**AC servo motor with holding brake and absolute position sensor**

**Who needs it and why**
- Machine tool builders who drive feed axes directly, some of them vertical. The axis must stay put, and know its position, after a power cut.
- Volume: 3,000 a year.

**Ratings**
- 5.5 kW: 35 N m at 1,500 rpm, continuous; 87.6 N m peak; 3,000 rpm top speed.
- Amplifier: 200 V class, three-phase, 42.1 A continuous, 110 A peak.
- Drag that varies with angle, without current: under 0.3 N m.
- Holding: at least 60 N m with the power off; 24 V supply to release.
- Position: 17 bits a turn; turns are counted on a 3.6 V battery while power is off.
- Shaft end load: 1,764 N radial and 588 N axial, for 15,000 h at 1,500 rpm.

**Size and mass**
- At most 350 mm behind the mounting face and 170 mm above the shaft axis, without mating plugs.
- Sides and underside stay within the 180 mm flange square.
- At most 40 kg, with points for a hoist.

**Environment**
- Air up to 40 °C, no fan, bolted to a machine plate of at least 550 × 550 × 30 mm. Storage down to -20 °C.
- IP67 with plugs on, except where the shaft passes. The machine's oil may reach the shaft side.

**Must fit**
- Flange 180 mm square; spigot 114.3 mm (0/-0.025), 3.2 mm high; four 13.5 mm holes on a 200 mm circle for M12.
- Shaft 79 mm long, 42 h6 over its first 76 mm, key 12 × 8 × 50, end thread M12, 25 mm deep.
- Receptacles MS3102A 32-17P (power), 10SL-3P (brake) and 20-29P (sensor).

**Service**
- Brake and position sensor can be reached with the motor still on the machine.

**Design reasoning**

**What the ratings ask**

The shaft load sits at the shaft's tip, so the front bearing sees more than 1,764 N. The torque must come from a body about 180 mm across, without a fan. The amplifier fixes the torque constant: 35 / 42.1 = 0.83 N m/A. At 3,000 rpm this gives 0.83 × 314 / 3 = 87 V a phase, or 151 V between lines. A third more turns would reach 200 V and leave nothing to drive current with.

**Choosing the layout**

| Choice | Taken | Alternative, and why it loses |
|---|---|---|
| Rotor | Surface magnets | An induction rotor without a fan holds about 9 kPa of gap shear. It needs a 248 mm stack instead of 129 mm, which makes the body about 429 mm long. |
| Stator | Star of teeth that takes wound bobbins from outside, pressed into a yoke | One-piece sheets are wound through the slot mouths. These are 2.5 mm wide, too narrow for a needle with 1.6 mm wire. |
| Brake | Inboard of the rear bearing | Outboard, the bearing span falls from 234 to about 182 mm, and the front bearing's radial-load life by about a fifth. |
| Sensor | Own bearings, flat-spring coupling | With the disc on the motor shaft, one count at 20 mm radius is 1 µm, so 10 µm of bearing play is ten counts. |
| Body | Extruded frame, cast ends | One casting 187 mm deep with 1° of draft loses 3.3 mm a side. |

**Torque from a 100 mm bore**

Rated shear is 35 / (2π × 0.05² × 0.129) = 17 kPa, reasonable for a closed motor. Eight poles face twelve teeth. Each tooth has 38 turns of 1.6 mm wire, and four coils in parallel make a phase: 10.5 A in 2.0 mm² is 5.2 A/mm². Bridges of 0.6 mm join the teeth at the bore.

The magnets are 4.3 mm thick, under 0.4 mm of glass band, with a 0.8 mm running gap. Cogging repeats every 360/24 = 15°, so three magnet rows are stepped by 5°.

**Holding the stator in aluminium**

The stack is 164.28 mm across and the frame's main seat is 164 H7, so it is 0.24 to 0.28 mm tight. At 200 °C the frame opens by about 0.68 mm, and the stator drops in against a shoulder.

The grip falls by 0.0019 mm/K. With frame and stack at 130 °C, 0.24 - 0.0019 × 110 = 0.03 mm is left on the 101 mm main seat. The stack's own tolerance, not set in the model yet, must leave some of it. The 28 mm next to the shoulder is only 0.1 mm tight and lets go earlier. At -20 °C the hoop stress is up to 0.356 / 164 × 69,000 = 150 MPa on average, near the proof stress of 6063-T6.

**Shaft and bearings**

A 6209 at the front is fixed: its inner ring lies between a collar and a circlip, and a steel retainer clamps its outer ring. It carries 1,764 × 335.5 / 234 = 2,530 N. A wave washer adds 150 N to the axial 588 N. The equivalent load is 0.56 × 2,530 + 1.8 × 738 = 2,750 N. At a rating of 35.1 kN that gives about 23,000 h at 1,500 rpm, before the rotor's weight.

The rear 6206 carries 765 N and floats in a steel liner, because an aluminium seat would open when warm. The front seat opens too, by 85 × 0.000011 × 90 = 0.08 mm; whether clamping alone then holds its ring must be worked out. The shaft's highest bending stress is at the front circlip groove: 1,764 × 92 / 7,536 = 22 MPa, or under 90 MPa with the notch; C45 bears about 200 MPa.

**A brake that closes by itself**

Twelve springs of 180 N press a lined disc between armature and plate. Two faces at 55.5 mm mean radius and a friction of 0.3 hold 2 × 0.3 × 2,160 × 0.0555 = 72 N m. The linings are to be ordered with at least 0.35, which gives 84 N m or more, so the parts must be reckoned with the highest friction that the linings can reach. The working gap is 0.2 mm, set by shims. The brake body is screwed to the finned end bracket, which takes the coil's 35 W.

**Keeping the sensor still**

The shaft and the aluminium body grow differently, by about 247 × 0.000011 × 90 = 0.24 mm at the sensor. Its hub is drawn onto a 1:10 taper, and the flat spring takes up growth and wobble but not rotation. A glass disc runs 0.8 mm from its reader. A ring magnet lets the board count turns on the battery.

**Pieces, materials and processes**

At 3,000 a year, dies pay for the finned and hollow parts, while round parts stay on the lathe.

| Pieces | Material | Process, and what it asks |
|---|---|---|
| Frame | 6063-T6 | Extruded, bored; constant section |
| Front flange, brake housing, end bracket, encoder cover, power box, brake block | A380 | Die-cast; draft, 0.5 mm left on most machined faces |
| Stator, yoke and rotor sheets | M400-50A, 0.5 mm | Stamped |
| Bobbins | PPS-GF40 | Moulded; a slide forms the tooth window |
| Phase separators | Aramid paper | Die-cut |
| Shaft, brake hub, liner | C45 | Turned; shaft seats ground, hub teeth hobbed |
| Balance rings, encoder carrier | 6061-T6 | Turned |
| Encoder hub | Stainless 303 | Turned |
| Brake body | S235 | Turned and milled |
| Armature, brake plate | S235 | Laser-cut, ground flat |
| Bearing retainer | S235 | Laser-cut, recessed, tapped |
| Brake disc | Stainless 304 | Laser-cut, broached |
| Linings | Bakelite; an aramid-filled friction grade is still to be specified | Hot-pressed |
| Brake springs | Spring steel | Coiled, ends closed |
| Encoder board | FR4 | Etched, parts placed |
| Brake spacers | 11SMnPb30 | Turned |
| Encoder coupling | Stainless spring steel 301 | Laser-cut |
| Gaskets, grommet | NBR | Die-cut |

Bearings, magnets, seals, circlips, receptacles, code disc, keys, eyebolts, the hot-surface sign and screws are bought.

**Leads and sealing**

The 6 mm² phase leads run from rings behind the stack, through a grommet, into the power box. There they lie in loops, so the receptacle can be soldered above the box and then lowered. The brake and sensor wires end in plugs. O-rings seal the spigots between the housings, and the receptacles. Gaskets 1 mm thick lie in 0.8 mm rebates, so the boxes and the cover seat metal on metal and, with the paint kept off their seats, are earthed. A 44 × 60 × 7 seal keeps the machine's oil out.

**Assembly and service**

1. Wind the bobbins, slide them onto the star, press it into the yoke, impregnate it and shrink on the frame.
2. Build and balance the rotor, and add brake hub, bearings and front flange.
3. Guide the rotor in from the front, then fit the brake housing.
4. Build and shim the brake, screw it to the end bracket, and slide both on from the rear.
5. Draw on the encoder, store its zero with the rotor locked by direct current, and close the cover.
6. Wire and close the boxes, then press in the oil seal and stick the hot-surface sign on the frame.

For service, the brake is unplugged from above; then the cover, encoder, and bracket with brake come off rearward. The brake's 64 mm bore passes over the 62 mm bearing. The rotor can then sink onto the stator, dropping the rear bearing by up to 1.2 mm, so it must be lifted when the bracket goes back.

**Check against the brief**

| Target | Verdict |
|---|---|
| 35 N m at 42.1 A | To be tested; estimate 35.3 N m, almost no margin, so the stack must grow before release; 40 mm of length are free |
| 87.6 N m at 110 A | To be tested; estimate 87 to 93 N m, the low end just short, which the longer stack must make good |
| 3,000 rpm at 200 V | To be tested under load; 151 V induced, and more with the longer stack |
| Drag variation under 0.3 N m | To be tested; estimate under 0.1 N m |
| Holding 60 N m | Met by calculation, 72 N m; release with a hot coil to be tested |
| 17 bits, turn count | To be tested; code disc, ring magnet and battery wires provided |
| 15,000 h at the shaft limits | Bearing fatigue life met by calculation, about 23,000 h; grease life in the heat to be worked out and tested, with a high-temperature grease that has yet to be chosen |
| 350 mm behind, 170 mm above | Met: 310 and 151 mm, caps included |
| Within the 180 mm square | Nominally met at sides and underside, 180 mm; the general tolerance of ±0.5 mm on front flange, frame and brake housing must be changed to run inward only |
| 40 kg, hoist | Met: 35 kg, two M8 eyebolts |
| 40 °C air, no fan | To be tested; estimates 137 °C in the coils, 110 °C at the frame, 105 °C at the encoder |
| Storage at -20 °C | To be tested; the frame is highly stressed, so the peaks at its holes must be worked out first, and may call for a stronger alloy |
| IP67 | To be tested, once seals and gaskets are changed to FKM: NBR bears about 100 °C, and the frame reaches 110 °C |
| Flange, shaft, receptacles | Met as drawn: spigot 114.3 (0/-0.025) × 3.2 mm, four 13.5 mm holes on 200 mm; 42 h6 over 76 of 79 mm, key 12 × 8 × 50, M12 × 25; 32-17P, 10SL-3P, 20-29P |
| Service on the machine | Met, with the motor cooled, a vertical axis propped, the rotor supported and the encoder's zero stored again afterwards, with the shaft uncoupled from the axis so that the rotor can turn freely to its locked angle |
| 3,000 a year | Processes suit it |

Three further points stay open. There is no winding thermistor, so the amplifier must calculate overload; the buyer has to confirm that it does. The hot encoder needs 125 °C electronics, but its JST PH plug and header bear only 85 °C and must be replaced. The mounting holes' centres are 10.5 mm from the frame's shoulder, so M12 screws need 20 mm washers; 24 mm ones foul it. The buyer must be asked whether the 20 mm ones will do.

At 110 °C the frame burns whoever touches it, and a black motor doesn't look hot. A yellow hot-surface sign, a triangle of 50 mm printed on aluminium, is therefore glued to the top of the frame, ahead of the power box.

The sign keeps no hand away, so one need is still missed: where hands can reach the motor at work, it needs a guard. This must stand on the machine, as the fins already fill the 180 mm square. Its distance from the fins and its openings have to be worked out with the machine's builder, and it must be in place for the heat test because it may cost some cooling. The model doesn't have the guard.

design.py (build123d, millimetres) builds the pieces and their assembly, and ends with product, the parts list, where each made piece names the folder of its shop programs. Its other words: bodies: what moves as one, the first standing still; joins: how the copies of a body hold; joints: a tree, each at 0 in the pose drawn; after: joints that move first; holds_by: the pair that keeps a setting, or hand, or load; flexible: thin and springy; stops: copies that meet at the end of a range; springs: their two ends; cables: drawn only; order: each copy with the way it comes from, and how far; show: about six seconds of the product at work; stands: false if it is held, hung or bolted down; mounted: what a wall, door or bench holds; part_of: the larger machine; yearly: how many are made in a year; spec: the ratings, loads, sizes and flows of such a product; drives: what moves each axis; tools: tool points with their payload; tolerances: datums, sizes and fits that matter, by piece. Part 1 of 3:

FILE: design.py
"""AC servo motor, 5.5 kW, 35 N m at 1500 rpm, with holding brake and absolute encoder.

The flange face is x = 0 and the shaft points to -x. Pieces round the shaft are built along their own z, with y up.
"""

import math

from build123d import *


# ---- General
SQUARE = 180
AXIS_Z = SQUARE / 2
STOCK = 0.5  # left on die castings for machining
DRAFT, CORE_DRAFT, CAST_FILLET = 1.5, 3, 1
LEAD = 0.6  # lead-in chamfers
EDGE_BREAK, GROOVE_BREAK = 0.3, 0.2  # on cut edges that a hand meets
PILOT_PLAY = 0.02  # off the diameter of a housing's spigot: the middle of h7, in an H7 register
CLEAR = {3: 3.4, 4: 4.5, 5: 5.5, 8: 9}  # clearance holes
PITCH = {3: 0.5, 4: 0.7, 5: 0.8, 8: 1.25, 12: 1.75}
GASKET_T, GASKET_GAP, LEDGE, LEDGE_PLAY = 1, 0.8, 1.5, 0.2  # a gasket lies in a rebate, between ledges that seat metal on metal
SHIM = (5, 10, 0.5)  # chosen at assembly, to set the brake's gap
PILOT_L, SEAL_CORD, SEAL_GROOVE_W, SEAL_GROOVE_DEEP, SEAL_LAND = 6, 2, 2.65, 1.55, 1.7  # housing spigots with O-ring grooves

# ---- Front flange: the 180 mm servo face, spigot 114.3 (0/-0.025) x 3.2, four holes for M12 on a 200 mm circle
FLANGE_T, FLANGE_CORNER = 20, 30
FLANGE_WEB, FLANGE_RIM, FLANGE_RIBS, FLANGE_RIB_T, FLANGE_RIB_SPAN = 5.5, 3, 8, 4.2, (46, 80)
MOUNT_RIB_SPAN, MOUNT_FILL_SPAN, MOUNT_FILL_W, TIE_RIB_SPAN, TIE_RIB_W = (81, 92), (104, 113.6), 12, (81, 88), 7  # what ties the bosses to ring and rim
SPIGOT_D, SPIGOT_H = 114.3, 3.2
SPIGOT_GROOVE_R, SPIGOT_GROOVE_W, SPIGOT_GROOVE_DEEP = 55.2, 1.5, 0.6
MOUNT_PCD, MOUNT_D = 200, 13.5  # for cap screws, with the small washers of ISO 7092
MOUNT_BOSS_D = MOUNT_D + 8
RELIEF_R, RELIEF_DEEP = (63, 80), 1
TIE_AT, TIE_BORE_D, TIE_BORE_DEEP, TIE_THREAD = (-47.5, 81), 14, 9, 20  # the M8 screws into the frame, one at each quarter turn
LOCATOR_AT, LOCATOR_D, LOCATOR_DEEP = (-82, 62), 5, 3
POCKET_R, POCKET_ANGLES, POCKET_FLOOR = (41.5, 51.5), (3, 35), 6
RECESS_D, RECESS_FLOOR = 74, 1.5
RETAINER_PCD, RETAINER_BORE_D, RETAINER_SEAT = 98, 9.5, 3.3
SEALING_WASHER = (5.2, 9, 1)  # under the retainer's screws
OIL_SEAL_D, OIL_SEAL_W, OIL_SEAL_X, SEAL_LIP_D = 60, 7, RECESS_FLOOR, 56  # seat of a 44 x 60 x 7 shaft seal
FRONT_BEARING, FRONT_BEARING_X = (45, 85, 19), 13  # 6209
RETAINER_X = FRONT_BEARING_X + FRONT_BEARING[2]
FLANGE_HUB_END = RETAINER_X - 0.2  # the retainer bears on the outer ring alone

# ---- Frame
FRAME_L = 187
FRAME_END = FLANGE_T + FRAME_L
FRAME_BORE, FRAME_RAW_BORE, FRAME_REGISTER_L = 164, 161, 7.5  # the extruded bore stays as a shoulder for the stator
SEAT_RELIEF_D, SEAT_RELIEF_L = 164.18, 28  # a lighter fit behind the shoulder, which the bar that bores the seat from the rear does not reach
FIN_COUNT, FIN_PITCH, FIN_T, FIN_ROOT_R, FIN_DEEPEST = 15, 7.7, 2.6, 87, 75
FIN_SPAN = (FIN_COUNT - 1) / 2 * FIN_PITCH + FIN_T / 2
RAIL_HALF, RAIL_BEVEL = 57.5, (6, 1.6)
CHANNEL_AT, CHANNEL_W, CHANNEL_DEEP = 33.5, 4, 6
SHOULDER_R, GROOVE_COUNT, GROOVE_STEP, GROOVE_R = 89.5, 8, 1.2, 0.5
REED_R, REED_PITCH, FIN_REEDS, RAIL_REEDS = 0.3, 1.5, (70.5, 12), (37.5, 9)  # fine grooves along the outermost fins and the rails: the first one, and how many
EYEBOLTS, EYEBOLT_TURNS, EYEBOLT_THREAD = [(114, -47), (104, 47)], (-35, 80), 15
SIGN_AT, SIGN_SIDE, SIGN_CORNER, SIGN_T = (75, -6), 50, 3, 0.3  # on the flat between the top channels
LEAD_SLOT_X, LEAD_SLOT, LEAD_HOLES = 191.5, (17, 32), [(-4, 6), (0, 0), (4, -6)]  # along and across the frame
LEAD_D, TAIL_D, WIRE_D, GROMMET_T, GROMMET_GRIP = 4, 2, 1.2, 3, 0.3  # sleeved 6 mm2 phase leads, sleeved coil ends and 0.3 mm2 wires

# ---- Brake housing
HOUSING_L, HOUSING_PLATE, HOUSING_R = 39, 5, 83
HOUSING_END = FRAME_END + HOUSING_L
HOUSING_BORE, HOUSING_RAW_BORE = 154, 151
HOUSING_FINS, HOUSING_FIN_L, HOUSING_SIDE, HOUSING_PAD_EDGE = 10, (22, 33), (82.5, 86), 25
PAD_HALF, PAD_TOP = 24, 91.5
HOUSING_SKIN, HOUSING_POCKET_EDGE, HOUSING_FOOT_EDGE, HOUSING_BLOCK_ROOT = 3.6, 20.4, 27, 55
LEAD_WINDOW, LEAD_WINDOW_X, LEAD_WINDOW_DEEP = (26.5, 28), 225.5, 20  # along and across the housing

# ---- End bracket
BRACKET_L, BRACKET_R, BRACKET_T, BRACKET_DRUM_R = 22, 87, 5, 70
BRACKET_END = HOUSING_END + BRACKET_L
BRACKET_FLATS = (80.5, 83)  # across and upright
BRACKET_EAR_R = 8
BRACKET_FIN_STEP, BRACKET_FIN_T, BRACKET_FIN_HALF, BRACKET_FIN_R = 6, 3, 74, 81
BRACKET_WEB, BRACKET_RIB_SPAN, BRACKET_RIB_T, BRACKET_RIB_TURN = 4, (37, 67), 3.6, 15
BRAKE_SEAT, BRAKE_RECESS_D = 2, 143
REAR_BEARING, REAR_BEARING_X = (30, 62, 16), HOUSING_END + BRAKE_SEAT + 0.5  # 6206
LINER_SEAT_D, LINER_SHRINK, LINER_PLAY = 68, 0.1, 0.01  # the rear bearing floats in a steel liner, whose bore is sized last, after it is shrunk in
BRACKET_BOSS_D, BRACKET_BOSS_H, BRACKET_HOLE_D = 88, 2, 46  # the boss guides the cover and its gasket
BRAKE_PCD, COVER_PCD = 129, 106

# ---- Encoder cover
COVER_R, COVER_DRUM_L, COVER_L, COVER_END_R, COVER_WALL, COVER_LUG_T, COVER_LUG_R, COVER_REBATE_R = 47, 28, 42, 35, 3, 6, 5.5, 48
TURRET_HALF, TURRET_TOP, TURRET_L = 20, 64, 40
TURRET_WALL = 6
SHIELD_AT, SHIELD_BOSS_D, SHIELD_SEAT = (-20, 16), 7.5, 32  # a boss inside the end wall, for the lug that earths the cable's shield

# ---- Receptacles to MIL-DTL-5015, box mounting: centre x, flange square, flange thickness, hole spacing, screw, thread diameter, height, rear diameter, rear length, bore of the O-ring
POWER = dict(x=175, square=57.2, t=3.2, holes=44.5, screw=4, d=50.8, h=25, rear_d=47.6, rear_l=6, ring=48)  # shell 32
BRAKE = dict(x=231, square=25.4, t=2.4, holes=18.3, screw=3, d=15.9, h=16, rear_d=15.9, rear_l=7, ring=16)  # shell 10SL
ENCODER = dict(x=288, square=38.1, t=2.4, holes=29.4, screw=3, d=31.8, h=21, rear_d=28.6, rear_l=8, ring=29)  # shell 20
RING_CORD, RING_SEAT_DEEP, RING_SEAT_OVER, SHELL_PLAY = 1.5, 1.15, 4.4, 0.6  # the O-ring lies in a counterbore under the flange
POWER_CAP, BRAKE_CAP, ENCODER_CAP = (54, 58, 16), (17.8, 20, 13), (35, 39, 15)  # body, rim, height

# ---- Power box and brake block
BOX_H, BOX_HALF, BOX_NOSE, BOX_TOE = 35, 30, 42, 8
BLOCK_X, BLOCK_Z = 228, AXIS_Z + PAD_TOP
BLOCK_SIZE, BLOCK_SCREWS = (36, 45, 15.5), (26, 35)
BOX_WALL, BOX_ROOF, BLOCK_WALLS, BLOCK_ROOF = 4, 4, (3, 4), 7
EARTH_AT, EARTH_TURN = (143, 12), -60

# ---- Shaft: output end 42 h6 with a 12 x 8 key to JIS B 1301 and an M12 end thread
SHAFT_D, SHAFT_OUT, SHAFT_SHOULDER, END_THREAD, END_THREAD_DEEP = 42, 79, -3, 12, 25
OUTPUT_KEY, OUTPUT_KEY_X, OUTPUT_KEYWAY_DEEP = (12, 8, 50), -39, 5
OUTPUT_KEY_GRIP, SHAFT_LEAD = 0.04, 0.5  # the middle of a P9 keyway; lead-in chamfers
TRACK_D, TRACK_END, TRACK_LEAD_ANGLE = 44, 9, 20  # the oil seal's hardened track is smaller than the bearing that passes over it
BAND_X, BAND_W, BAND_T = (-54, -28), 4.5, 0.8

# ---- Stator: a star of twelve teeth takes its coils on bobbins from outside, and is then pressed into a yoke
STACK_X, STACK_L, LAMINATION_T = 53, 129, 0.5
LAMINATIONS, STACK_END = round(STACK_L / LAMINATION_T), STACK_X + STACK_L
SLOTS, STATOR_BORE = 12, 100
STATOR_D = FRAME_BORE + 0.28  # the frame goes on at 200 C, and grips up to 130 C at the least
TOOTH_W, BRIDGE_W, BRIDGE_T, SLOT_LIP, SLOT_START = 15, 2.5, 0.6, 51.5, 53.1
YOKE_FLAT, YOKE_CORNER, YOKE_NOTCH_DEEP, TOOTH_GRIP = 71, 1, 1, 0.02
WELD_NOTCHES, WELD_NOTCH_D = 6, 3
BOBBIN_SPAN, BOBBIN_WALL, BOBBIN_CHEEK, BOBBIN_END, BOBBIN_CORNER, BOBBIN_PLAY, BOBBIN_DRAFT = (53, YOKE_FLAT - 0.1), 1.2, 1.25, 2.3, 2, 0.1, 0.5
CHEEK_END, CHEEK_CORNER, WIRE_NOTCH_W, WIRE_NOTCH_SILL = 10.5, 6, 8, 0.8
BOBBIN_FILLET, WINDOW_LAND, WINDOW_RELIEF, COIL_EDGE = BOBBIN_WALL / 2, 8, 0.8, 0.8  # the window's round corners lie past the stack's square ones; the coil's edge is its wire's radius
COIL_BUILD, SEPARATOR_T, SEPARATOR_SPAN = 7.5, 0.5, (50.7, 73)
PHASE_RING_R, STAR_RING_R, STAR_RING_X = 78, 75.5, STACK_X - 6  # the phases are joined behind the stack, the star point in front of it

# ---- Rotor: eight poles of surface magnets, in three rows that are stepped by a third of the cogging period
POLES, MAGNET_ROWS, MAGNET_ARC, MAGNET_T, MAGNET_GAP, ROTOR_BAND_T = 8, 3, 38, 4.3, 0.2, 0.4
ROW_L, ROW_SHEETS, ROW_SKEW = STACK_L / MAGNET_ROWS, LAMINATIONS // MAGNET_ROWS, 360 / math.lcm(SLOTS, POLES) / MAGNET_ROWS
CORE_D, CORE_SEAT_D, CORE_PLAY, CORE_RIB = 89, 50, 0.08, (5, 0.8)
CORE_KEY, CORE_KEYWAY_DEEP = (14, 9, 125), 5.5
CORE_WINDOW, CORE_WINDOW_CORNER = [(31.5, -6), (42, 0), (31.5, 6)], 1.5
RING_D, RING_T, RING_SHRINK = 96, 8, 0.1
COLLAR_D, STEP_D = 56, 42

# ---- Brake: spring-applied, 72 N m at a friction of 0.3; it slides off over the rear bearing with the end bracket
BRAKE_D, BRAKE_BORE, BRAKE_L, BRAKE_GAP = BRAKE_RECESS_D - 0.1, 64, 30, 0.2  # the rim is a pilot in the end bracket; hot and 10% under its voltage, the coil opens up to 0.4
BRAKE_X = HOUSING_END + BRAKE_SEAT - BRAKE_L
COIL_GROOVE, COIL_GROOVE_DEEP, COIL_PLAY, COIL_SUNK, COIL_WIRE_D = (45, 57), 21, 0.1, 0.5, 0.53
COIL_SLOT_W, COIL_SLOT_DEEP, COIL_NOSE_R, COIL_SOCKET_X = 10, 12, 68, BRAKE_X + 4.5  # open to the pole face, for the coil's nose and its socket
SPRINGS, SPRING_PCD, SPRING_POCKET_D, SPRING_POCKET_DEEP = 12, 128, 10.5, 21
SPRING_D, SPRING_WIRE, SPRING_COILS, SPRING_FREE, SPRING_L = 10, 1.8, 7, 27.7, SPRING_POCKET_DEEP + BRAKE_GAP  # 180 N each
ARMATURE_T, PLATE_T, PLATE_D, PLATE_BORE = 9.6, 5.7, 146, 80
LINING_D, LINING_T, DISC_D, DISC_T = (105, 117), 2, 119, 3  # the linings run 1 clear of the shims; the spacers keep the disc within 0.5 of the centre
SPACER_D, SPACER_BORE, SPACER_PLAY, SCREW_NOTCH_W, COUNTERSINK_D = 9, 5.2, 0.6, 10, 11.2
SPACER_L = BRAKE_GAP + ARMATURE_T + DISC_T + 2 * LINING_T - SHIM[2]
ARMATURE_X, PLATE_X = BRAKE_X - BRAKE_GAP - ARMATURE_T, BRAKE_X - SPACER_L - SHIM[2] - PLATE_T
SPLINE_MODULE, SPLINE_TEETH, SPLINE_BACKLASH, SPLINE_L, SPLINE_LEAD = 2, 34, 0.1, 12.2, 1
HUB_X, HUB_L, HUB_BORE, HUB_NECK_D, HUB_KEY, HUB_KEYWAY_DEEP = 195, 23, 35, 50, (10, 8, 22), 5

# ---- Bearing retainer and circlips to DIN 471 (groove diameter, groove width, thickness, width of the ring)
RETAINER_D, RETAINER_ID, RETAINER_T, RETAINER_RECESS = 110, COLLAR_D + 1, 5, (75, 1)  # until it is screwed, it hangs on the shaft's collar
FRONT_CLIP, HUB_CLIP, REAR_CLIP = (42.5, 1.85, 1.75, 4.7), (33, 1.6, 1.5, 3.9), (28.6, 1.6, 1.5, 3.5)
REAR_BEARING_END = REAR_BEARING_X + REAR_BEARING[2]
WAVE_WASHER, WAVES, WAVE_GAP = (51, 61, 0.5), 4, 2
LINER_L = REAR_BEARING[2] + WAVE_GAP

# ---- Encoder: a unit on two bearings of its own, drawn onto a 1:10 taper and kept from turning by a flat spring
STUB_D, STUB_TAPER, STUB_X, STUB_END, STUB_THREAD = 12, 0.1, REAR_BEARING_END + 3.7, BRACKET_END + 11, 9
ENCODER_BEARING, ENCODER_X = (17, 26, 5), BRACKET_END + 1  # two 6803; hub and carrier are measured from their front
BEARING_SHIM = (17.1, 20, 0.3)  # between their inner rings: it keeps the outer rings apart, so that these can be preloaded
ENCODER_HUB_SHOULDER_D, ENCODER_HUB_RIM, ENCODER_HUB_L, DISC_SEAT, JACK_THREAD = 19.6, (23, 2.5), 19.5, 16.5, 5  # the rim passes through the carrier's bore
CARRIER_D, CARRIER_T, CARRIER_L, CARRIER_NOSE_D, CARRIER_STEP_D, CARRIER_BORE, BOND_PLAY = 84, 5, 11.5, 34, 54, 23.5, 0.03
COUPLING_X, COUPLING_T, COUPLING_RING, COUPLING_PCD, COUPLING_LUG_W, COUPLING_TURN = BRACKET_END + 6, 0.3, (57, 65), (46, 75), 7, 15
COUPLING_PAD_D, DRIVER_HOLE_D = 8, 6.5
CODE_DISC, CODE_DISC_X, CENTRING_PLAY, TURN_MAGNET = (16, 50, 1), ENCODER_X + DISC_SEAT, 0.2, (16, 24, 2)
TRACK_AT, LAMP_D, LAMP_L, LAMP_SINK, SENSOR, SENSOR_GAP = (-20, 0), 6, 5.5, 1.5, (8, 6), 0.8
BOARD_D, BOARD_BORE, BOARD_T, BOARD_PCD, BOARD_HOLE_D, POST_D, POST_L = 78, 12, 1.6, 68, 3.2, 6, 10
DOWEL, DOWEL_ANGLES, DOWEL_GRIP, BOARD_DOWEL_D = (3, 18), (0, 165), 0.02, 3.05
BOARD_X = ENCODER_X + CARRIER_L + POST_L
HALL_R, SOCKET_AT, SOCKET_PINS, SOCKET_PITCH, LAMP_PADS = sum(TURN_MAGNET[:2]) / 4, (0, 27), 6, 2, [(-32, 1.8), (-32, -1.8)]


def polar(r, angle):
    return r * math.cos(math.radians(angle)), r * math.sin(math.radians(angle))


def turned(point, angle):
    c, s = polar(1, angle)
    return point[0] * c - point[1] * s, point[0] * s + point[1] * c


def circle_of(pcd, count, start=0):
    return [polar(pcd / 2, start + 360 * k / count) for k in range(count)]


def quarters(point):
    return [turned(point, 90 * k) for k in range(4)]


def corners(x, y):
    return [(x, y), (-x, y), (-x, -y), (x, -y)]


def both_sides(points):
    return [*[(u, -v) for u, v in points], *points[::-1]]


def lean(height, angle=DRAFT):
    return height * math.tan(math.radians(angle))


def half_section(points):
    """The (radius, z) outline of a round piece, ready to revolve about z."""
    with BuildSketch(Plane.XZ) as section:
        Polygon(*points, align=None)
    return section.sketch


def chamfered_ring(inner, outer, length, edge=LEAD):
    a, b = inner / 2, outer / 2
    return [(a + edge, 0), (b - edge, 0), (b, edge), (b, length - edge), (b - edge, length), (a + edge, length), (a, length - edge), (a, edge)]


def discs(d, places, z):
    with BuildSketch(Plane.XY.offset(z)) as sketch:
        with Locations(*places):
            Circle(d / 2)
    return sketch.sketch


def outline(points, z=0, radius=0):
    """A polygon at height z that faces up, with its corners rounded."""
    area = sum(a[0] * b[1] - b[0] * a[1] for a, b in zip(points, [*points[1:], points[0]]))
    with BuildSketch(Plane.XY.offset(z)) as sketch:
        Polygon(*(points if area > 0 else points[::-1]), align=None)
        if radius:
            fillet(sketch.vertices(), radius)
    return sketch.sketch


def rib(span, thickness, angle, z):
    """The foot of a radial rib between two radii."""
    return outline([turned(p, angle) for p in ((span[0], -thickness / 2), (span[1], -thickness / 2), (span[1], thickness / 2), (span[0], thickness / 2))], z)


def inside_corners(part, *levels):
    """The sharp hollow edges of a casting: all of them, or those that lie flat at the given heights."""
    meeting, hollow = {}, []
    for face in part.faces():
        for edge in face.edges():
            if not levels or any(abs(edge.position_at(0).Z - z) + abs(edge.position_at(0.5).Z - z) < 0.01 for z in levels):
                meeting.setdefault(edge, []).append(face)
    for edge, faces in meeting.items():
        middle = edge.position_at(0.5)
        a, b = faces[0].normal_at(middle), faces[-1].normal_at(middle)
        if a.get_angle(b) > 25 and part.is_inside(middle + (a - b).normalized() * 0.05):
            hollow.append(edge)
    return hollow


def mouths(d, places, z):
    """The rims of holes whose edges are broken, ready to extrude with a taper of 45 degrees."""
    return discs(d + 2 * EDGE_BREAK, places, z)


def face_at(part, z):
    """The widest flat face at height z."""
    return max(part.faces().filter_by(Plane.XY).filter_by_position(Axis.Z, z - 0.01, z + 0.01), key=lambda face: face.outer_wire().length)


def inner_edges(*faces):
    return [edge for face in faces for wire in face.inner_wires() for edge in wire.edges()]


def boss_on_wall(centre, r, wall, z):
    """A round boss that runs out into the wall above it."""
    x, y = centre
    with BuildSketch(Plane.XY.offset(z)) as boss:
        with BuildLine():
            Polyline((x + r, y), (x + r, wall), (x - r, wall), (x - r, y))
            ThreePointArc((x - r, y), (x, y - r), (x + r, y))
        make_face()
    return boss.sketch


def boss_in_corner(centre, r, corner, z):
    """A round boss that fills the corner above it and to its left."""
    (x, y), (left, top) = centre, corner
    with BuildSketch(Plane.XY.offset(z)) as boss:
        with BuildLine():
            Polyline((x + r, y), (x + r, top), (left, top), (left, y - r), (x, y - r))
            RadiusArc((x, y - r), (x + r, y), -r)
        make_face()
    return boss.sketch


def pilot(d, foot, way):
    """A housing spigot with its O-ring groove and lead-in, from its foot to its tip."""
    r, tip = (d - PILOT_PLAY) / 2, foot + way * PILOT_L
    near, far = foot + way * SEAL_LAND, foot + way * (SEAL_LAND + SEAL_GROOVE_W)
    floor = d / 2 - SEAL_GROOVE_DEEP
    return [(r, foot), (r, near), (floor, near), (floor, far), (r, far), (r, tip - way * LEAD), (r - LEAD, tip)]


TIES, TIE_ANGLE = quarters(TIE_AT), math.degrees(math.atan2(TIE_AT[1], TIE_AT[0]))
MOUNT_HOLES = circle_of(MOUNT_PCD, 4, 45)
LOCATORS = quarters(LOCATOR_AT)
RETAINER_SCREWS = circle_of(RETAINER_PCD, 4, 45)
BRAKE_SCREWS = circle_of(BRAKE_PCD, 3, 60)
CARRIER_SCREWS, COUPLING_SCREWS = circle_of(COUPLING_PCD[0], 2, COUPLING_TURN + 90), circle_of(COUPLING_PCD[1], 2, COUPLING_TURN)
COVER_SCREWS = circle_of(COVER_PCD, 4, 45)
FIN_LEVELS = [(k - (FIN_COUNT - 1) / 2) * FIN_PITCH for k in range(FIN_COUNT)]
BLOCK_HOLES = corners(BLOCK_SCREWS[0] / 2, BLOCK_SCREWS[1] / 2)


def flange_holes(receptacle, x=0):
    return [(x + u, v) for u, v in corners(receptacle["holes"] / 2, receptacle["holes"] / 2)]


def receptacle_seat(receptacle):
    """Diameters of the opening for a receptacle and of the counterbore for its O-ring"""
    return receptacle["rear_d"] + SHELL_PLAY, receptacle["ring"] + RING_SEAT_OVER


# ======== Front flange
FLANGE_FACE_CUT = [(SPIGOT_D / 2 - LEAD, -SPIGOT_H), (SPIGOT_D / 2, LEAD - SPIGOT_H), (SPIGOT_D / 2, 0)]
FLANGE_SEAL_BORE = [(OIL_SEAL_D / 2 + LEAD, RECESS_FLOOR - 0.1), (OIL_SEAL_D / 2, RECESS_FLOOR + 0.5), (OIL_SEAL_D / 2, OIL_SEAL_X + OIL_SEAL_W),
                    (SEAL_LIP_D / 2, OIL_SEAL_X + OIL_SEAL_W), (SEAL_LIP_D / 2, FRONT_BEARING_X - 1)]
FLANGE_BEARING_BORE = [(FRONT_BEARING[1] / 2 + LEAD, FLANGE_HUB_END), (FRONT_BEARING[1] / 2, FLANGE_HUB_END - LEAD), (FRONT_BEARING[1] / 2, FRONT_BEARING_X), (RECESS_D / 2, FRONT_BEARING_X)]
FLANGE_PILOT = pilot(FRAME_BORE, FLANGE_T, 1)
GROOVE_FLANK = [(0, SPIGOT_GROOVE_W / 2 + GROOVE_BREAK), (GROOVE_BREAK, SPIGOT_GROOVE_W / 2), (SPIGOT_GROOVE_DEEP, SPIGOT_GROOVE_W / 2)]  # depth and half width
FLANGE_PARTING, FLANGE_WAIST, RETAINER_WAIST = FLANGE_T + STOCK, OIL_SEAL_X + OIL_SEAL_W - STOCK, 17  # where the die's halves and pins meet


def flange_casting():
    nose, back, hub = -SPIGOT_H - STOCK, FLANGE_PARTING, FLANGE_HUB_END + STOCK
    ring, seat, tip, floor = FRAME_BORE / 2 + STOCK, FRONT_BEARING[1] / 2 - STOCK, FLANGE_PARTING + PILOT_L, FLANGE_WEB - 1
    with BuildPart() as flange:
        with BuildSketch(Plane.XY.offset(back)):
            RectangleRounded(SQUARE, SQUARE, FLANGE_CORNER)
        extrude(amount=-(back + STOCK), taper=1.2)
        chamfer(flange.edges().group_by(Axis.Z)[0], STOCK + LEAD)
        revolve(half_section([(RELIEF_R[0] - 1, -1), (RELIEF_R[1] + 1, -1), (RELIEF_R[1] - RELIEF_DEEP, RELIEF_DEEP), (RELIEF_R[0] + RELIEF_DEEP, RELIEF_DEEP)]), Axis.Z, mode=Mode.SUBTRACT)
        # The back: a tray with the spigot ring, the bearing hub, ribs and bosses
        with BuildSketch(Plane.XY.offset(back)):
            RectangleRounded(SQUARE - 2 * FLANGE_RIM, SQUARE - 2 * FLANGE_RIM, FLANGE_CORNER - FLANGE_RIM)
        extrude(amount=FLANGE_WEB - back, taper=2, mode=Mode.SUBTRACT)
        chamfer(inner_edges(face_at(flange.part, back)), STOCK + EDGE_BREAK)
        revolve(half_section([(77.6, floor), (ring + 0.8, floor), (ring, tip), (78.4, tip)]), Axis.Z)
        revolve(half_section([(0, nose), (SPIGOT_D / 2 + STOCK, nose), (SPIGOT_D / 2 + STOCK + 0.2, 0), (56.6, floor), (56.3, 9), (55.3, 10), (49.4, 10), (48.4, 11), (47.8, hub), (0, hub)]), Axis.Z)
        fillet(inside_corners(flange.part, RELIEF_DEEP, FLANGE_WEB), CAST_FILLET)
        for k in range(FLANGE_RIBS):
            extrude(rib(FLANGE_RIB_SPAN, FLANGE_RIB_T, 360 / FLANGE_RIBS * (k + 0.5), floor), FLANGE_T - FLANGE_WEB, taper=2)
        extrude(discs(12.5, RETAINER_SCREWS, floor), hub - floor, taper=2)
        boss, eaves = MOUNT_BOSS_D / 2 - lean(FLANGE_T - floor, 2), FLANGE_T - EDGE_BREAK
        with BuildPart(mode=Mode.PRIVATE) as mount:
            revolve(half_section([(0, floor), (MOUNT_BOSS_D / 2, floor), (boss, eaves), (boss - (back - eaves), back), (0, back)]), Axis.Z)
        with PolarLocations(MOUNT_PCD / 2, 4, 45):
            add(mount.part)
        for k in range(4):
            extrude(rib(MOUNT_RIB_SPAN, FLANGE_RIB_T, 90 * k + 45, floor), back - floor, taper=2)
            extrude(rib(MOUNT_FILL_SPAN, MOUNT_FILL_W, 90 * k + 45, floor), back - floor, taper=2)
            for r, top in ((TIE_BORE_D / 2 + 2.8, TIE_BORE_DEEP + 4), (CLEAR[8] / 2 + 3.4, back)):
                extrude(Rot(0, 0, 90 * k) * boss_on_wall(TIE_AT, r, SQUARE / 2 - 1, floor), top - floor, taper=2)
            extrude(rib(TIE_RIB_SPAN, TIE_RIB_W, 90 * k + TIE_ANGLE, floor), TIE_BORE_DEEP + 4 - floor, taper=2)
        # The centre: recess and seal bore; behind them the grease room and the bearing bore
        revolve(half_section([(0, nose), (RECESS_D / 2 + 0.2, nose), (RECESS_D / 2 - 0.3, RECESS_FLOOR), (OIL_SEAL_D / 2 - STOCK, RECESS_FLOOR), (OIL_SEAL_D / 2 - STOCK - 0.4, FLANGE_WAIST),
                              (SEAL_LIP_D / 2 - STOCK - 0.2, FLANGE_WAIST), (SEAL_LIP_D / 2 - STOCK, FRONT_BEARING_X - 3), (33, FRONT_BEARING_X - 3), (33.6, FLANGE_WEB), (38.4, FLANGE_WEB),
                              (39, FRONT_BEARING_X + STOCK), (seat - 0.7, FRONT_BEARING_X + STOCK), (seat, hub), (0, hub)]), Axis.Z, mode=Mode.SUBTRACT)
        # Eight pockets in the spigot's face
        with BuildSketch(Plane.XY.offset(nose)) as pockets:
            for start in (POCKET_ANGLES[0], 90 - POCKET_ANGLES[1]):
                with PolarLocations(0, 4, start):
                    Polygon((0, 0), (2 * POCKET_R[1], 0), polar(2 * POCKET_R[1], POCKET_ANGLES[1] - POCKET_ANGLES[0]), align=None)
            Circle(POCKET_R[1], mode=Mode.INTERSECT)
            Circle(POCKET_R[0], mode=Mode.SUBTRACT)
            fillet(pockets.vertices(), 2.5)
        extrude(pockets.sketch, POCKET_FLOOR - nose, taper=CORE_DRAFT, mode=Mode.SUBTRACT)
        fillet(inside_corners(flange.part, RECESS_FLOOR, POCKET_FLOOR), CAST_FILLET)
        chamfer(inner_edges(face_at(flange.part, nose)), STOCK + EDGE_BREAK)
        # Cored leads of the holes
        extrude(discs(MOUNT_D - 0.6, MOUNT_HOLES, back), -back - STOCK, taper=2.2, mode=Mode.SUBTRACT)
        extrude(discs(TIE_BORE_D - 0.4, TIES, -STOCK), TIE_BORE_DEEP, taper=CORE_DRAFT, mode=Mode.SUBTRACT)
        extrude(discs(CLEAR[8] - 0.4, TIES, back), TIE_BORE_DEEP - STOCK - back, taper=CORE_DRAFT, mode=Mode.SUBTRACT)
        extrude(discs(RETAINER_BORE_D - 0.4, RETAINER_SCREWS, nose), RETAINER_SEAT + SPIGOT_H, taper=4, mode=Mode.SUBTRACT)
        for z in (RETAINER_SEAT - STOCK, hub):
            extrude(discs(CLEAR[5] - 0.3, RETAINER_SCREWS, z), RETAINER_WAIST - z, taper=2.2, mode=Mode.SUBTRACT)
    return flange.part


def make_front_flange():
    with BuildPart() as flange:
        add(flange_casting())
        revolve(half_section([(0, -SPIGOT_H), *FLANGE_FACE_CUT, (SQUARE, 0), (SQUARE, FLANGE_T), *FLANGE_PILOT, (60, FLANGE_T + PILOT_L), (60, FLANGE_HUB_END), (0, FLANGE_HUB_END)]), Axis.Z, mode=Mode.INTERSECT)
        revolve(half_section([(0, FLANGE_SEAL_BORE[0][1]), *FLANGE_SEAL_BORE, *FLANGE_BEARING_BORE[::-1], (0, FLANGE_HUB_END)]), Axis.Z, mode=Mode.SUBTRACT)
        extrude(discs(MOUNT_D, MOUNT_HOLES, 0), FLANGE_T, mode=Mode.SUBTRACT)
        extrude(discs(CLEAR[8], TIES, 0), FLANGE_T, mode=Mode.SUBTRACT)
        extrude(discs(TIE_BORE_D, TIES, 0), TIE_BORE_DEEP, mode=Mode.SUBTRACT)
        extrude(discs(LOCATOR_D, LOCATORS, 0), LOCATOR_DEEP, mode=Mode.SUBTRACT)
        extrude(discs(CLEAR[5], RETAINER_SCREWS, 0), FLANGE_HUB_END, mode=Mode.SUBTRACT)
        extrude(discs(RETAINER_BORE_D, RETAINER_SCREWS, -SPIGOT_H), SPIGOT_H + RETAINER_SEAT, mode=Mode.SUBTRACT)
        revolve(half_section([(SPIGOT_GROOVE_R + aside, deep - SPIGOT_H) for deep, aside in both_sides(GROOVE_FLANK)]), Axis.Z, mode=Mode.SUBTRACT)
        # Broken edges: the mouths of the holes, and the rim of the back
        for d, places, z in ((MOUNT_D, MOUNT_HOLES, 0), (TIE_BORE_D, TIES, 0), (LOCATOR_D, LOCATORS, 0), (RETAINER_BORE_D, RETAINER_SCREWS, -SPIGOT_H)):
            extrude(mouths(d, places, z), EDGE_BREAK, taper=45, mode=Mode.SUBTRACT)
        for d, places in ((MOUNT_D, MOUNT_HOLES), (CLEAR[8], TIES)):
            extrude(mouths(d, places, FLANGE_T), -EDGE_BREAK, taper=45, mode=Mode.SUBTRACT)
        chamfer(face_at(flange.part, FLANGE_T).outer_wire().edges(), EDGE_BREAK)
    return flange.part


# ======== Frame
RAIL = [(RAIL_HALF, SQUARE / 2 - RAIL_BEVEL[1]), (RAIL_HALF - RAIL_BEVEL[0], SQUARE / 2)]
RAIL_SLAB = [*RAIL, *[(-x, y) for x, y in RAIL[::-1]], *[(-x, -y) for x, y in RAIL], *[(x, -y) for x, y in RAIL[::-1]]]
FIN_BACK = [(SQUARE / 2, FIN_SPAN), (60, FIN_SPAN + 2)]
FIN_SLAB = [*FIN_BACK, *[(-x, y) for x, y in FIN_BACK[::-1]], *[(-x, -y) for x, y in FIN_BACK], *[(x, -y) for x, y in FIN_BACK[::-1]]]
FRAME_TOP_HOLES = [(4, 8, [(x - FLANGE_T, y) for x, y in flange_holes(POWER, POWER["x"])]), (4, 7, [(EARTH_AT[0] - FLANGE_T, EARTH_AT[1])]),
                   (8, EYEBOLT_THREAD + 2, [(x - FLANGE_T, y) for x, y in EYEBOLTS])]  # thread, depth, places along and across
FRAME_REGISTER = [(FRAME_BORE / 2 + LEAD, 0), (FRAME_BORE / 2, 2 * LEAD), (FRAME_BORE / 2, FRAME_REGISTER_L), (FRAME_RAW_BORE / 2 - 0.5, FRAME_REGISTER_L)]
FRAME_SHOULDER, FRAME_SEAT_START = STACK_X - FLANGE_T, STACK_X - FLANGE_T + SEAT_RELIEF_L
FRAME_SEAT = [(FRAME_BORE / 2 + LEAD, FRAME_L), (FRAME_BORE / 2, FRAME_L - 2 * LEAD), (FRAME_BORE / 2, FRAME_SEAT_START)]
FRAME_RELIEF = [(SEAT_RELIEF_D / 2, FRAME_SEAT_START), (SEAT_RELIEF_D / 2, FRAME_SHOULDER), (FRAME_REGISTER[-1][0], FRAME_SHOULDER)]


def from_above(height):
    """The top face of a piece that is built along the shaft: x runs along the shaft, y across it."""
    return Plane((0, height, 0), x_dir=(0, 0, 1), z_dir=(0, 1, 0))


def reeds():
    (tip, low), (root, high) = FIN_BACK
    on_fin, on_rail = ([first + k * REED_PITCH for k in range(count)] for first, count in (FIN_REEDS, RAIL_REEDS))
    quarter = [*[(x, low + (high - low) * (tip - x) / (tip - root)) for x in on_fin], *[(x, SQUARE / 2) for x in on_rail]]
    return [place for x, y in quarter for place in corners(x, y)]


def frame_section():
    with BuildSketch() as section:
        Circle(SHOULDER_R)
        with Locations(*[polar(SHOULDER_R, 44.7 + 90 * q + (k - (GROOVE_COUNT - 1) / 2) * GROOVE_STEP + 0.6 * (q % 2)) for q in range(4) for k in range(GROOVE_COUNT)]):
            Circle(GROOVE_R, mode=Mode.SUBTRACT)
        add(outline(RAIL_SLAB))
        add(outline(FIN_SLAB))
        for side in (1, -1):
            for level in FIN_LEVELS[:-1]:
                middle, gap = level + FIN_PITCH / 2, FIN_PITCH - FIN_T
                root = max(math.sqrt(FIN_ROOT_R**2 - (abs(middle) - gap / 2) ** 2), FIN_DEEPEST)
                if abs(middle + TIE_AT[0]) < FIN_PITCH:  # metal stays round the M8 thread
                    root = FIN_ROOT_R + 0.4
                with Locations((side * (root + 10), side * middle)):
                    RectangleRounded(20, gap, 1.2, mode=Mode.SUBTRACT)
        fillet([v for v in section.vertices() if abs(abs(v.X) - SQUARE / 2) < 0.01], 1)
        with Locations(*corners(CHANNEL_AT, SQUARE / 2)):
            RectangleRounded(CHANNEL_W, 2 * CHANNEL_DEEP, 1, mode=Mode.SUBTRACT)
        with Locations(*reeds()):
            Circle(REED_R, mode=Mode.SUBTRACT)
        Circle(FRAME_RAW_BORE / 2, mode=Mode.SUBTRACT)
    return section.sketch


def make_frame():
    with BuildPart() as frame:
        extrude(frame_section(), FRAME_L)
        revolve(half_section([(0, 0), *FRAME_REGISTER, *FRAME_RELIEF[::-1], *FRAME_SEAT[::-1], (0, FRAME_L)]), Axis.Z, mode=Mode.SUBTRACT)
        extrude(discs(8, TIES, 0), TIE_THREAD, mode=Mode.SUBTRACT)
        extrude(discs(8, TIES, FRAME_L), -TIE_THREAD, mode=Mode.SUBTRACT)
        for thread, deep, places in FRAME_TOP_HOLES:
            with Locations(from_above(SQUARE / 2)), Locations(*places):
                Hole(thread / 2, deep)
        with BuildSketch(from_above(SQUARE / 2)):
            with Locations((LEAD_SLOT_X - FLANGE_T, 0)):
                SlotOverall(LEAD_SLOT[1], LEAD_SLOT[0], rotation=90)
        extrude(amount=-15, mode=Mode.SUBTRACT)
    return frame.part


# ======== Brake housing
HOUSING_PILOT = pilot(FRAME_BORE, 0, -1)
HOUSING_REGISTER = [(HOUSING_BORE / 2 + LEAD, HOUSING_L), (HOUSING_BORE / 2, HOUSING_L - 2 * LEAD), (HOUSING_BORE / 2, HOUSING_L - PILOT_L - 1), (HOUSING_RAW_BORE / 2, HOUSING_L - PILOT_L - 1)]
HOUSING_TOP_HOLES = [(BLOCK_X - FRAME_END + x, y) for x, y in BLOCK_HOLES]
HOUSING_CAST_BORE = [(0, -STOCK - PILOT_L), (HOUSING_RAW_BORE / 2 + 0.4, -STOCK - PILOT_L), (HOUSING_RAW_BORE / 2, -STOCK), (HOUSING_BORE / 2 - STOCK, HOUSING_L + STOCK), (0, HOUSING_L + STOCK)]
M3_SHALLOW, M3_DEEP, M4_DEEP, M5_DEEP = 4.5, 7, 10, 12.5  # blind threads


def lead_window():
    """The opening for the brake leads, formed by a side core"""
    with BuildSketch(from_above(PAD_TOP + 1)) as window:
        with Locations((LEAD_WINDOW_X - FRAME_END, 0)):
            RectangleRounded(*LEAD_WINDOW, 2.5)
    return window.sketch


def housing_casting():
    foot, length, ring = -STOCK, HOUSING_L + 2 * STOCK, FRAME_BORE / 2 + STOCK
    end, tip, half, fin_l, sunk = foot + length, foot - PILOT_L, SQUARE / 2, HOUSING_FIN_L[1] + STOCK, HOUSING_BLOCK_ROOT
    with BuildPart() as housing:
        for plate in (outline(RAIL_SLAB, foot), outline(FIN_SLAB, foot), discs(2 * SHOULDER_R, [(0, 0)], foot)):
            extrude(plate, HOUSING_PLATE + STOCK, taper=1)
        # The top block with its pad, two feet, and a block round the screw on each side
        extrude(outline([(RAIL_HALF, sunk), *RAIL_SLAB[:4], (-RAIL_HALF, sunk)], foot), length, taper=1)
        extrude(outline([(-PAD_HALF, 80), (PAD_HALF, 80), (PAD_HALF, PAD_TOP + 1), (-PAD_HALF, PAD_TOP + 1)], foot), length, taper=1)
        for side in (1, -1):
            extrude(outline([(side * x, -y) for x, y in ((RAIL_HALF, sunk), *RAIL, (HOUSING_FOOT_EDGE, half), (HOUSING_FOOT_EDGE, sunk))], foot), length, taper=1)
            extrude(outline([(side * x, side * y) for x, y in ((sunk + 3, HOUSING_PAD_EDGE), (half, HOUSING_PAD_EDGE), (half, FIN_SPAN), (sunk + 3, FIN_SPAN))], foot), length, taper=1)
        # All of them are cored from the back
        inner_x, inner_y = RAIL_HALF - HOUSING_SKIN, half - HOUSING_SKIN
        for side in (1, -1):
            for pocket in ([(side * x, y) for x, y in ((HOUSING_POCKET_EDGE, sunk), (inner_x, sunk), (inner_x, inner_y), (HOUSING_POCKET_EDGE, inner_y))],
                           [(side * x, -y) for x, y in ((HOUSING_FOOT_EDGE + HOUSING_SKIN, sunk), (inner_x, sunk), (inner_x, inner_y), (HOUSING_FOOT_EDGE + HOUSING_SKIN, inner_y))],
                           [(side * x, side * y) for x, y in ((sunk, HOUSING_PAD_EDGE + HOUSING_SKIN), (inner_y, HOUSING_PAD_EDGE + HOUSING_SKIN), (inner_y, FIN_SPAN - HOUSING_SKIN), (sunk, FIN_SPAN - HOUSING_SKIN))]):
                extrude(outline(pocket, end, 2.5), HOUSING_PLATE - end, taper=1.6, mode=Mode.SUBTRACT)
        for k in range(4):
            corner = (1 - (FIN_SPAN if k % 2 else RAIL_HALF), half - 1.8)
            extrude(Rot(0, 0, 90 * k) * boss_in_corner(TIE_AT, CLEAR[8] / 2 + 3.3, corner, foot), length, taper=1.2)
        revolve(half_section([(0, tip), (ring, tip), (ring + 0.3, foot), (HOUSING_R + 0.4, foot), (HOUSING_R - 0.4, end), (0, end)]), Axis.Z)
        # Side fins; the shorter ones stand on a wall clear of the drum
        for turn in (0, 180):
            with BuildPart() as side:
                wall = [(HOUSING_SIDE[0], 0.5 - FIN_SPAN), (HOUSING_SIDE[1] + 0.6, 0.5 - FIN_SPAN), (HOUSING_SIDE[1] + 0.6, FIN_LEVELS[3]), (HOUSING_SIDE[0], FIN_LEVELS[3])]
                extrude(outline([turned(p, turn) for p in wall], foot), fin_l, taper=1)
                for k, level in enumerate(FIN_LEVELS[:HOUSING_FINS]):
                    root = HOUSING_SIDE[1] - 2 if k < 3 else 73
                    fin = [(root, level - 1.5), (half - 0.1, level - 1.5), (half - 0.1, level + 1.5), (root, level + 1.5)]
                    extrude(outline([turned((x, max(y, 0.1 - FIN_SPAN)), turn) for x, y in fin], foot), fin_l, taper=1)
                with BuildSketch(Plane.YZ.rotated((0, 0, turn))):
                    Polygon((-FIN_SPAN - 1, HOUSING_FIN_L[0] - 1), (FIN_LEVELS[4], HOUSING_FIN_L[1] + 0.5), (-FIN_SPAN - 1, HOUSING_FIN_L[1] + 0.5), align=None)
                extrude(amount=SQUARE, both=True, mode=Mode.SUBTRACT)
        revolve(half_section(HOUSING_CAST_BORE), Axis.Z, mode=Mode.SUBTRACT)
        extrude(lead_window(), -LEAD_WINDOW_DEEP, taper=CORE_DRAFT, mode=Mode.SUBTRACT)
        extrude(discs(CLEAR[8] - 0.4, TIES, end), -length, taper=1.6, mode=Mode.SUBTRACT)
    return housing.part


def make_brake_housing():
    with BuildPart() as housing:
        add(housing_casting())
        revolve(half_section([(0, -PILOT_L), *HOUSING_PILOT[::-1], (SQUARE, 0), (SQUARE, HOUSING_L), (0, HOUSING_L)]), Axis.Z, mode=Mode.INTERSECT)
        revolve(half_section([(0, HOUSING_L), *HOUSING_REGISTER, (0, HOUSING_REGISTER[-1][1])]), Axis.Z, mode=Mode.SUBTRACT)
        split(bisect_by=from_above(PAD_TOP), keep=Keep.BOTTOM)
        extrude(discs(CLEAR[8], TIES, 0), HOUSING_L, mode=Mode.SUBTRACT)
        with Locations(from_above(PAD_TOP)), Locations(*HOUSING_TOP_HOLES):
            Hole(3 / 2, M3_DEEP)
    return housing.part


# ======== End bracket
BRACKET_PILOT = pilot(HOUSING_BORE, 0, -1)
LINER_FLOOR, BRACKET_BOSS_TOP, COUPLING_PAD_TOP = REAR_BEARING_X + LINER_L - HOUSING_END, BRACKET_L + BRACKET_BOSS_H, COUPLING_X - HOUSING_END
BRACKET_RECESS = [(BRAKE_RECESS_D / 2 + LEAD, -PILOT_L), (BRAKE_RECESS_D / 2, LEAD - PILOT_L), (BRAKE_RECESS_D / 2, BRAKE_SEAT), (LINER_SEAT_D / 2 + LEAD, BRAKE_SEAT),
                  (LINER_SEAT_D / 2, BRAKE_SEAT + LEAD), (LINER_SEAT_D / 2, LINER_FLOOR), (BRACKET_HOLE_D / 2 - 1, LINER_FLOOR)]
BRACKET_BOSS = [(BRACKET_BOSS_D / 2 - LEAD, BRACKET_BOSS_TOP), (BRACKET_BOSS_D / 2, BRACKET_BOSS_TOP - LEAD), (BRACKET_BOSS_D / 2, BRACKET_L)]

def bracket_casting():
    foot, end, tip, seat, web = -STOCK, BRACKET_L + STOCK, -PILOT_L - STOCK, BRAKE_SEAT - STOCK, BRACKET_L - BRACKET_WEB
    ring, bore, recess, boss, hole = HOUSING_BORE / 2 + STOCK, LINER_SEAT_D / 2 - STOCK, BRAKE_RECESS_D / 2 - STOCK, BRACKET_BOSS_D / 2 + STOCK, BRACKET_HOLE_D / 2
    with BuildPart() as bracket:
        revolve(half_section([(bore, seat), (38.4, seat), (39.1, web - 1), (40.2, web), (63.5, web), (64.6, web - 1), (65.4, seat), (recess - 0.4, seat), (recess, tip), (ring, tip), (ring + 0.3, foot),
                              (BRACKET_R, foot), (BRACKET_R - 0.2, BRACKET_T), (BRACKET_DRUM_R + 1, BRACKET_T), (BRACKET_DRUM_R, BRACKET_T + 1),
                              (BRACKET_DRUM_R - 0.5, BRACKET_L - EDGE_BREAK), (BRACKET_DRUM_R - 0.5 - EDGE_BREAK - STOCK, end),
                              (boss + 0.1, end), (boss, BRACKET_BOSS_TOP), (hole, BRACKET_BOSS_TOP), (hole + 0.2, LINER_FLOOR - STOCK), (bore - 0.6, LINER_FLOOR - STOCK)]), Axis.Z)
        extrude(discs(COUPLING_PAD_D, COUPLING_SCREWS, BRACKET_BOSS_TOP), COUPLING_PAD_TOP + STOCK - BRACKET_BOSS_TOP, taper=CORE_DRAFT)
        with BuildSketch(Plane.XZ):
            Polygon((BRACKET_FLATS[0], foot), (SQUARE, foot), (SQUARE, end), (BRACKET_FLATS[0] - lean(end - foot, 2), end), align=None)
            mirror(about=Plane.YZ)
        extrude(amount=SQUARE, both=True, mode=Mode.SUBTRACT)
        with BuildSketch(Plane.YZ):
            Polygon((BRACKET_FLATS[1], foot), (SQUARE, foot), (SQUARE, end), (BRACKET_FLATS[1] - lean(end - foot, 2), end), align=None)
            mirror(about=Plane.YZ)
        extrude(amount=SQUARE, both=True, mode=Mode.SUBTRACT)
        with BuildSketch(Plane.XY.offset(foot)):  # ears under the four long screws
            with PolarLocations(math.hypot(*TIE_AT) - 6, 4, TIE_ANGLE):
                SlotCenterToCenter(12, 2 * BRACKET_EAR_R)
        extrude(amount=BRACKET_T - foot, taper=CORE_DRAFT)
        # Ribs and screw bosses inside
        for k in range(4):
            extrude(rib(BRACKET_RIB_SPAN, BRACKET_RIB_T, 90 * k + BRACKET_RIB_TURN, web + 1), seat + 1.5 - web - 1, taper=2)
        extrude(discs(10.4, BRAKE_SCREWS, web + 1), seat - web - 1, taper=DRAFT)
        extrude(discs(10, COVER_SCREWS, web + 1), -12, taper=2)
        fillet(inside_corners(bracket.part, web), CAST_FILLET)
        extrude(discs(3.9, BRAKE_SCREWS, seat), M5_DEEP + 1, taper=2, mode=Mode.SUBTRACT)
        extrude(discs(3.1, COVER_SCREWS, end), 1 - M4_DEEP, taper=2.5, mode=Mode.SUBTRACT)
        # Radial fins, cut back to a square on the four sides
        for angle in range(0, 360, BRACKET_FIN_STEP):
            off = min(angle % 90, -angle % 90)
            reach = min(BRACKET_FIN_HALF / math.cos(math.radians(off)), BRACKET_R - 1) if off <= 30 else BRACKET_FIN_R
            extrude(rib((BRACKET_DRUM_R - 3, reach), BRACKET_FIN_T, angle, BRACKET_T - 1), BRACKET_L - BRACKET_T + 0.5, taper=DRAFT)
    return bracket.part


def make_end_bracket():
    with BuildPart() as bracket:
        add(bracket_casting())
        revolve(half_section([*BRACKET_RECESS, (BRACKET_RECESS[-1][0], COUPLING_PAD_TOP), (BRACKET_BOSS[0][0], COUPLING_PAD_TOP), *BRACKET_BOSS,
                              (SQUARE, BRACKET_L), (SQUARE, 0), *BRACKET_PILOT]), Axis.Z, mode=Mode.INTERSECT)
        extrude(discs(CLEAR[8], TIES, 0), BRACKET_T, mode=Mode.SUBTRACT)
        extrude(discs(5, BRAKE_SCREWS, BRAKE_SEAT), M5_DEEP, mode=Mode.SUBTRACT)
        extrude(discs(4, COVER_SCREWS, BRACKET_L), -M4_DEEP, mode=Mode.SUBTRACT)
        extrude(discs(3, COUPLING_SCREWS, COUPLING_PAD_TOP), -M3_DEEP, mode=Mode.SUBTRACT)
        for z, way in ((0, 1), (BRACKET_T, -1)):
            extrude(mouths(CLEAR[8], TIES, z), way * EDGE_BREAK, taper=45, mode=Mode.SUBTRACT)
        chamfer(face_at(bracket.part, 0).outer_wire().edges(), EDGE_BREAK)
    return bracket.part


BEARING_LINER = chamfered_ring(REAR_BEARING[1] + LINER_PLAY, LINER_SEAT_D + LINER_SHRINK, LINER_L)


def make_bearing_liner():
    with BuildPart() as liner:
        revolve(half_section(BEARING_LINER), Axis.Z)
    return liner.part


# ======== Encoder cover
ENCODER_AT, ENCODER_SEAT_DEEP = (ENCODER["x"] - BRACKET_END, 0), ENCODER["rear_l"] + 2
ENCODER_HOLES = flange_holes(ENCODER, ENCODER_AT[0])


def cover_casting():
    foot, inner, room = -STOCK, COVER_R - COVER_WALL, TURRET_HALF - TURRET_WALL - 1
    with BuildPart() as cover:
        revolve(half_section([(0, foot), (COVER_R + 0.4, foot), (COVER_R - 0.4, COVER_DRUM_L), (COVER_END_R, COVER_L), (0, COVER_L)]), Axis.Z)
        fillet(cover.edges().filter_by(GeomType.CIRCLE).filter_by_position(Axis.Z, 1, COVER_L), 3)
        extrude(outline([(-TURRET_HALF, 20), (TURRET_HALF, 20), (TURRET_HALF, TURRET_TOP + 1), (-TURRET_HALF, TURRET_TOP + 1)], foot, 1.5), TURRET_L + STOCK, taper=1)
        with BuildSketch(Plane.XY.offset(foot)):  # screw lugs
            with PolarLocations(COVER_PCD / 2 - 4, 4, 45):
                SlotCenterToCenter(8, 2 * COVER_LUG_R)
        extrude(amount=COVER_LUG_T + STOCK, taper=2)
        revolve(half_section([(0, foot), (inner + 0.4, foot), (inner - 0.4, COVER_DRUM_L - 1.2), (COVER_END_R - 1.5, COVER_L - COVER_WALL), (0, COVER_L - COVER_WALL)]), Axis.Z, mode=Mode.SUBTRACT)
        extrude(outline([(-room, 20), (room, 20), (room, TURRET_TOP - TURRET_WALL), (-room, TURRET_TOP - TURRET_WALL)], foot, 2.5), TURRET_L - COVER_WALL + STOCK, taper=1.6, mode=Mode.SUBTRACT)
        extrude(discs(SHIELD_BOSS_D, [SHIELD_AT], COVER_L - COVER_WALL), SHIELD_SEAT - STOCK - COVER_L + COVER_WALL, taper=CORE_DRAFT)
        fillet(inside_corners(cover.part, COVER_LUG_T, TURRET_L - COVER_WALL, COVER_L - COVER_WALL, TURRET_L), CAST_FILLET)
    return cover.part


def make_encoder_cover():
    with BuildPart() as cover:
        add(cover_casting())
        split(bisect_by=Plane.XY, keep=Keep.TOP)
        split(bisect_by=from_above(TURRET_TOP), keep=Keep.BOTTOM)
        extrude(discs(CLEAR[4], COVER_SCREWS, 0), COVER_LUG_T, mode=Mode.SUBTRACT)
        extrude(discs(SHIELD_BOSS_D, [SHIELD_AT], SHIELD_SEAT), -STOCK, mode=Mode.SUBTRACT)
        extrude(discs(3, [SHIELD_AT], SHIELD_SEAT), M3_DEEP, mode=Mode.SUBTRACT)
        with BuildSketch():  # the gasket's rebate; the lugs stay proud of it
            Circle(COVER_REBATE_R)
            Rectangle(2 * (TURRET_HALF + 1), TURRET_TOP + 1, align=(Align.CENTER, Align.MIN))
        extrude(amount=GASKET_GAP, mode=Mode.SUBTRACT)
        with Locations(from_above(TURRET_TOP)):
            with Locations(ENCODER_AT):
                CounterBoreHole(*(d / 2 for d in receptacle_seat(ENCODER)), RING_SEAT_DEEP, ENCODER_SEAT_DEEP)
            with Locations(*ENCODER_HOLES):
                Hole(3 / 2, M3_SHALLOW)
    return cover.part


# ======== Power box and brake block: built upright, with the foot on z = 0
BOX_CAST_HOLE, BLOCK_CAST_HOLE = (receptacle_seat(size)[0] - STOCK for size in (POWER, BRAKE))
BOX_BOSS = [(-5.5, -2.5), (-2.5, -5.5), (5.5, -5.5), (5.5, 6.5), (-5.5, 6.5)]  # about its screw, bevelled toward the receptacle
BRAKE_AT = (BRAKE["x"] - BLOCK_X, 0)
BLOCK_TOP_HOLES = flange_holes(BRAKE, BRAKE_AT[0])
BOX_REBATE, BLOCK_REBATE = BOX_HALF - LEDGE, BLOCK_SIZE[1] / 2 - LEDGE  # half widths


def box_plan(nose, inset, z, radius):
    half = BOX_HALF - inset
    return outline([(inset - nose, -half), (half, -half), (half, half), (inset - nose, half)], z, radius)


def box_casting():
    foot, top, ceiling = -STOCK, BOX_H + STOCK, BOX_H - BOX_ROOF
    with BuildPart() as box:
        loft([box_plan(BOX_NOSE, 0, foot, 4), box_plan(BOX_NOSE, 0.2, BOX_TOE, 4), box_plan(BOX_HALF, 0.8, top, 4)], ruled=True)
        loft([box_plan(BOX_NOSE, BOX_WALL, foot, 2), box_plan(BOX_NOSE, BOX_WALL + 0.2, BOX_TOE - 1, 2), box_plan(BOX_HALF + 0.8, BOX_WALL + 0.9, ceiling, 2)], ruled=True, mode=Mode.SUBTRACT)
        for x, y in flange_holes(POWER):  # screw bosses, tied to the walls
            boss = [(x + u * math.copysign(1, x), y + v * math.copysign(1, y)) for u, v in BOX_BOSS]
            extrude(outline(boss, ceiling + 1, 2), foot - ceiling - 1, taper=DRAFT)
        extrude(discs(6.6, flange_holes(POWER), top), -26, taper=1.8, mode=Mode.SUBTRACT)
        extrude(discs(CLEAR[4] - 0.3, flange_holes(POWER), foot), 8, taper=CORE_DRAFT, mode=Mode.SUBTRACT)
        extrude(discs(BOX_CAST_HOLE, [(0, 0)], top), ceiling - top - 0.01, taper=4, mode=Mode.SUBTRACT)
        fillet(inside_corners(box.part), CAST_FILLET)
    return box.part


def make_power_box():
    with BuildPart() as box:
        add(box_casting())
        split(bisect_by=Plane.XY, keep=Keep.TOP)
        split(bisect_by=Plane.XY.offset(BOX_H), keep=Keep.BOTTOM)
        extrude(outline(corners(BOX_NOSE + 1, BOX_REBATE)), GASKET_GAP, mode=Mode.SUBTRACT)
        extrude(discs(CLEAR[4], flange_holes(POWER), 0), BOX_H, mode=Mode.SUBTRACT)
        with Locations((0, 0, BOX_H)):
            CounterBoreHole(*(d / 2 for d in receptacle_seat(POWER)), RING_SEAT_DEEP, BOX_ROOF + 1.5)
    return box.part


def block_casting():
    length, width, height = BLOCK_SIZE
    foot, top, ceiling = -STOCK, height + STOCK, height - BLOCK_ROOF
    with BuildPart() as block:
        extrude(outline(corners(length / 2, width / 2), foot, 2), top - foot, taper=DRAFT)
        for room in ((length / 2 - BLOCK_WALLS[0], BLOCK_SCREWS[1] / 2 - 4), (BLOCK_SCREWS[0] / 2 - 4, width / 2 - BLOCK_WALLS[1])):
            extrude(outline(corners(*room), foot, 1.5), ceiling - foot, taper=CORE_DRAFT, mode=Mode.SUBTRACT)
        fillet(inside_corners(block.part), CAST_FILLET)
        extrude(discs(BLOCK_CAST_HOLE, [BRAKE_AT], top), ceiling - top, taper=4, mode=Mode.SUBTRACT)
        extrude(discs(CLEAR[3] - 0.2, BLOCK_HOLES, top), -10, taper=2.2, mode=Mode.SUBTRACT)
    return block.part
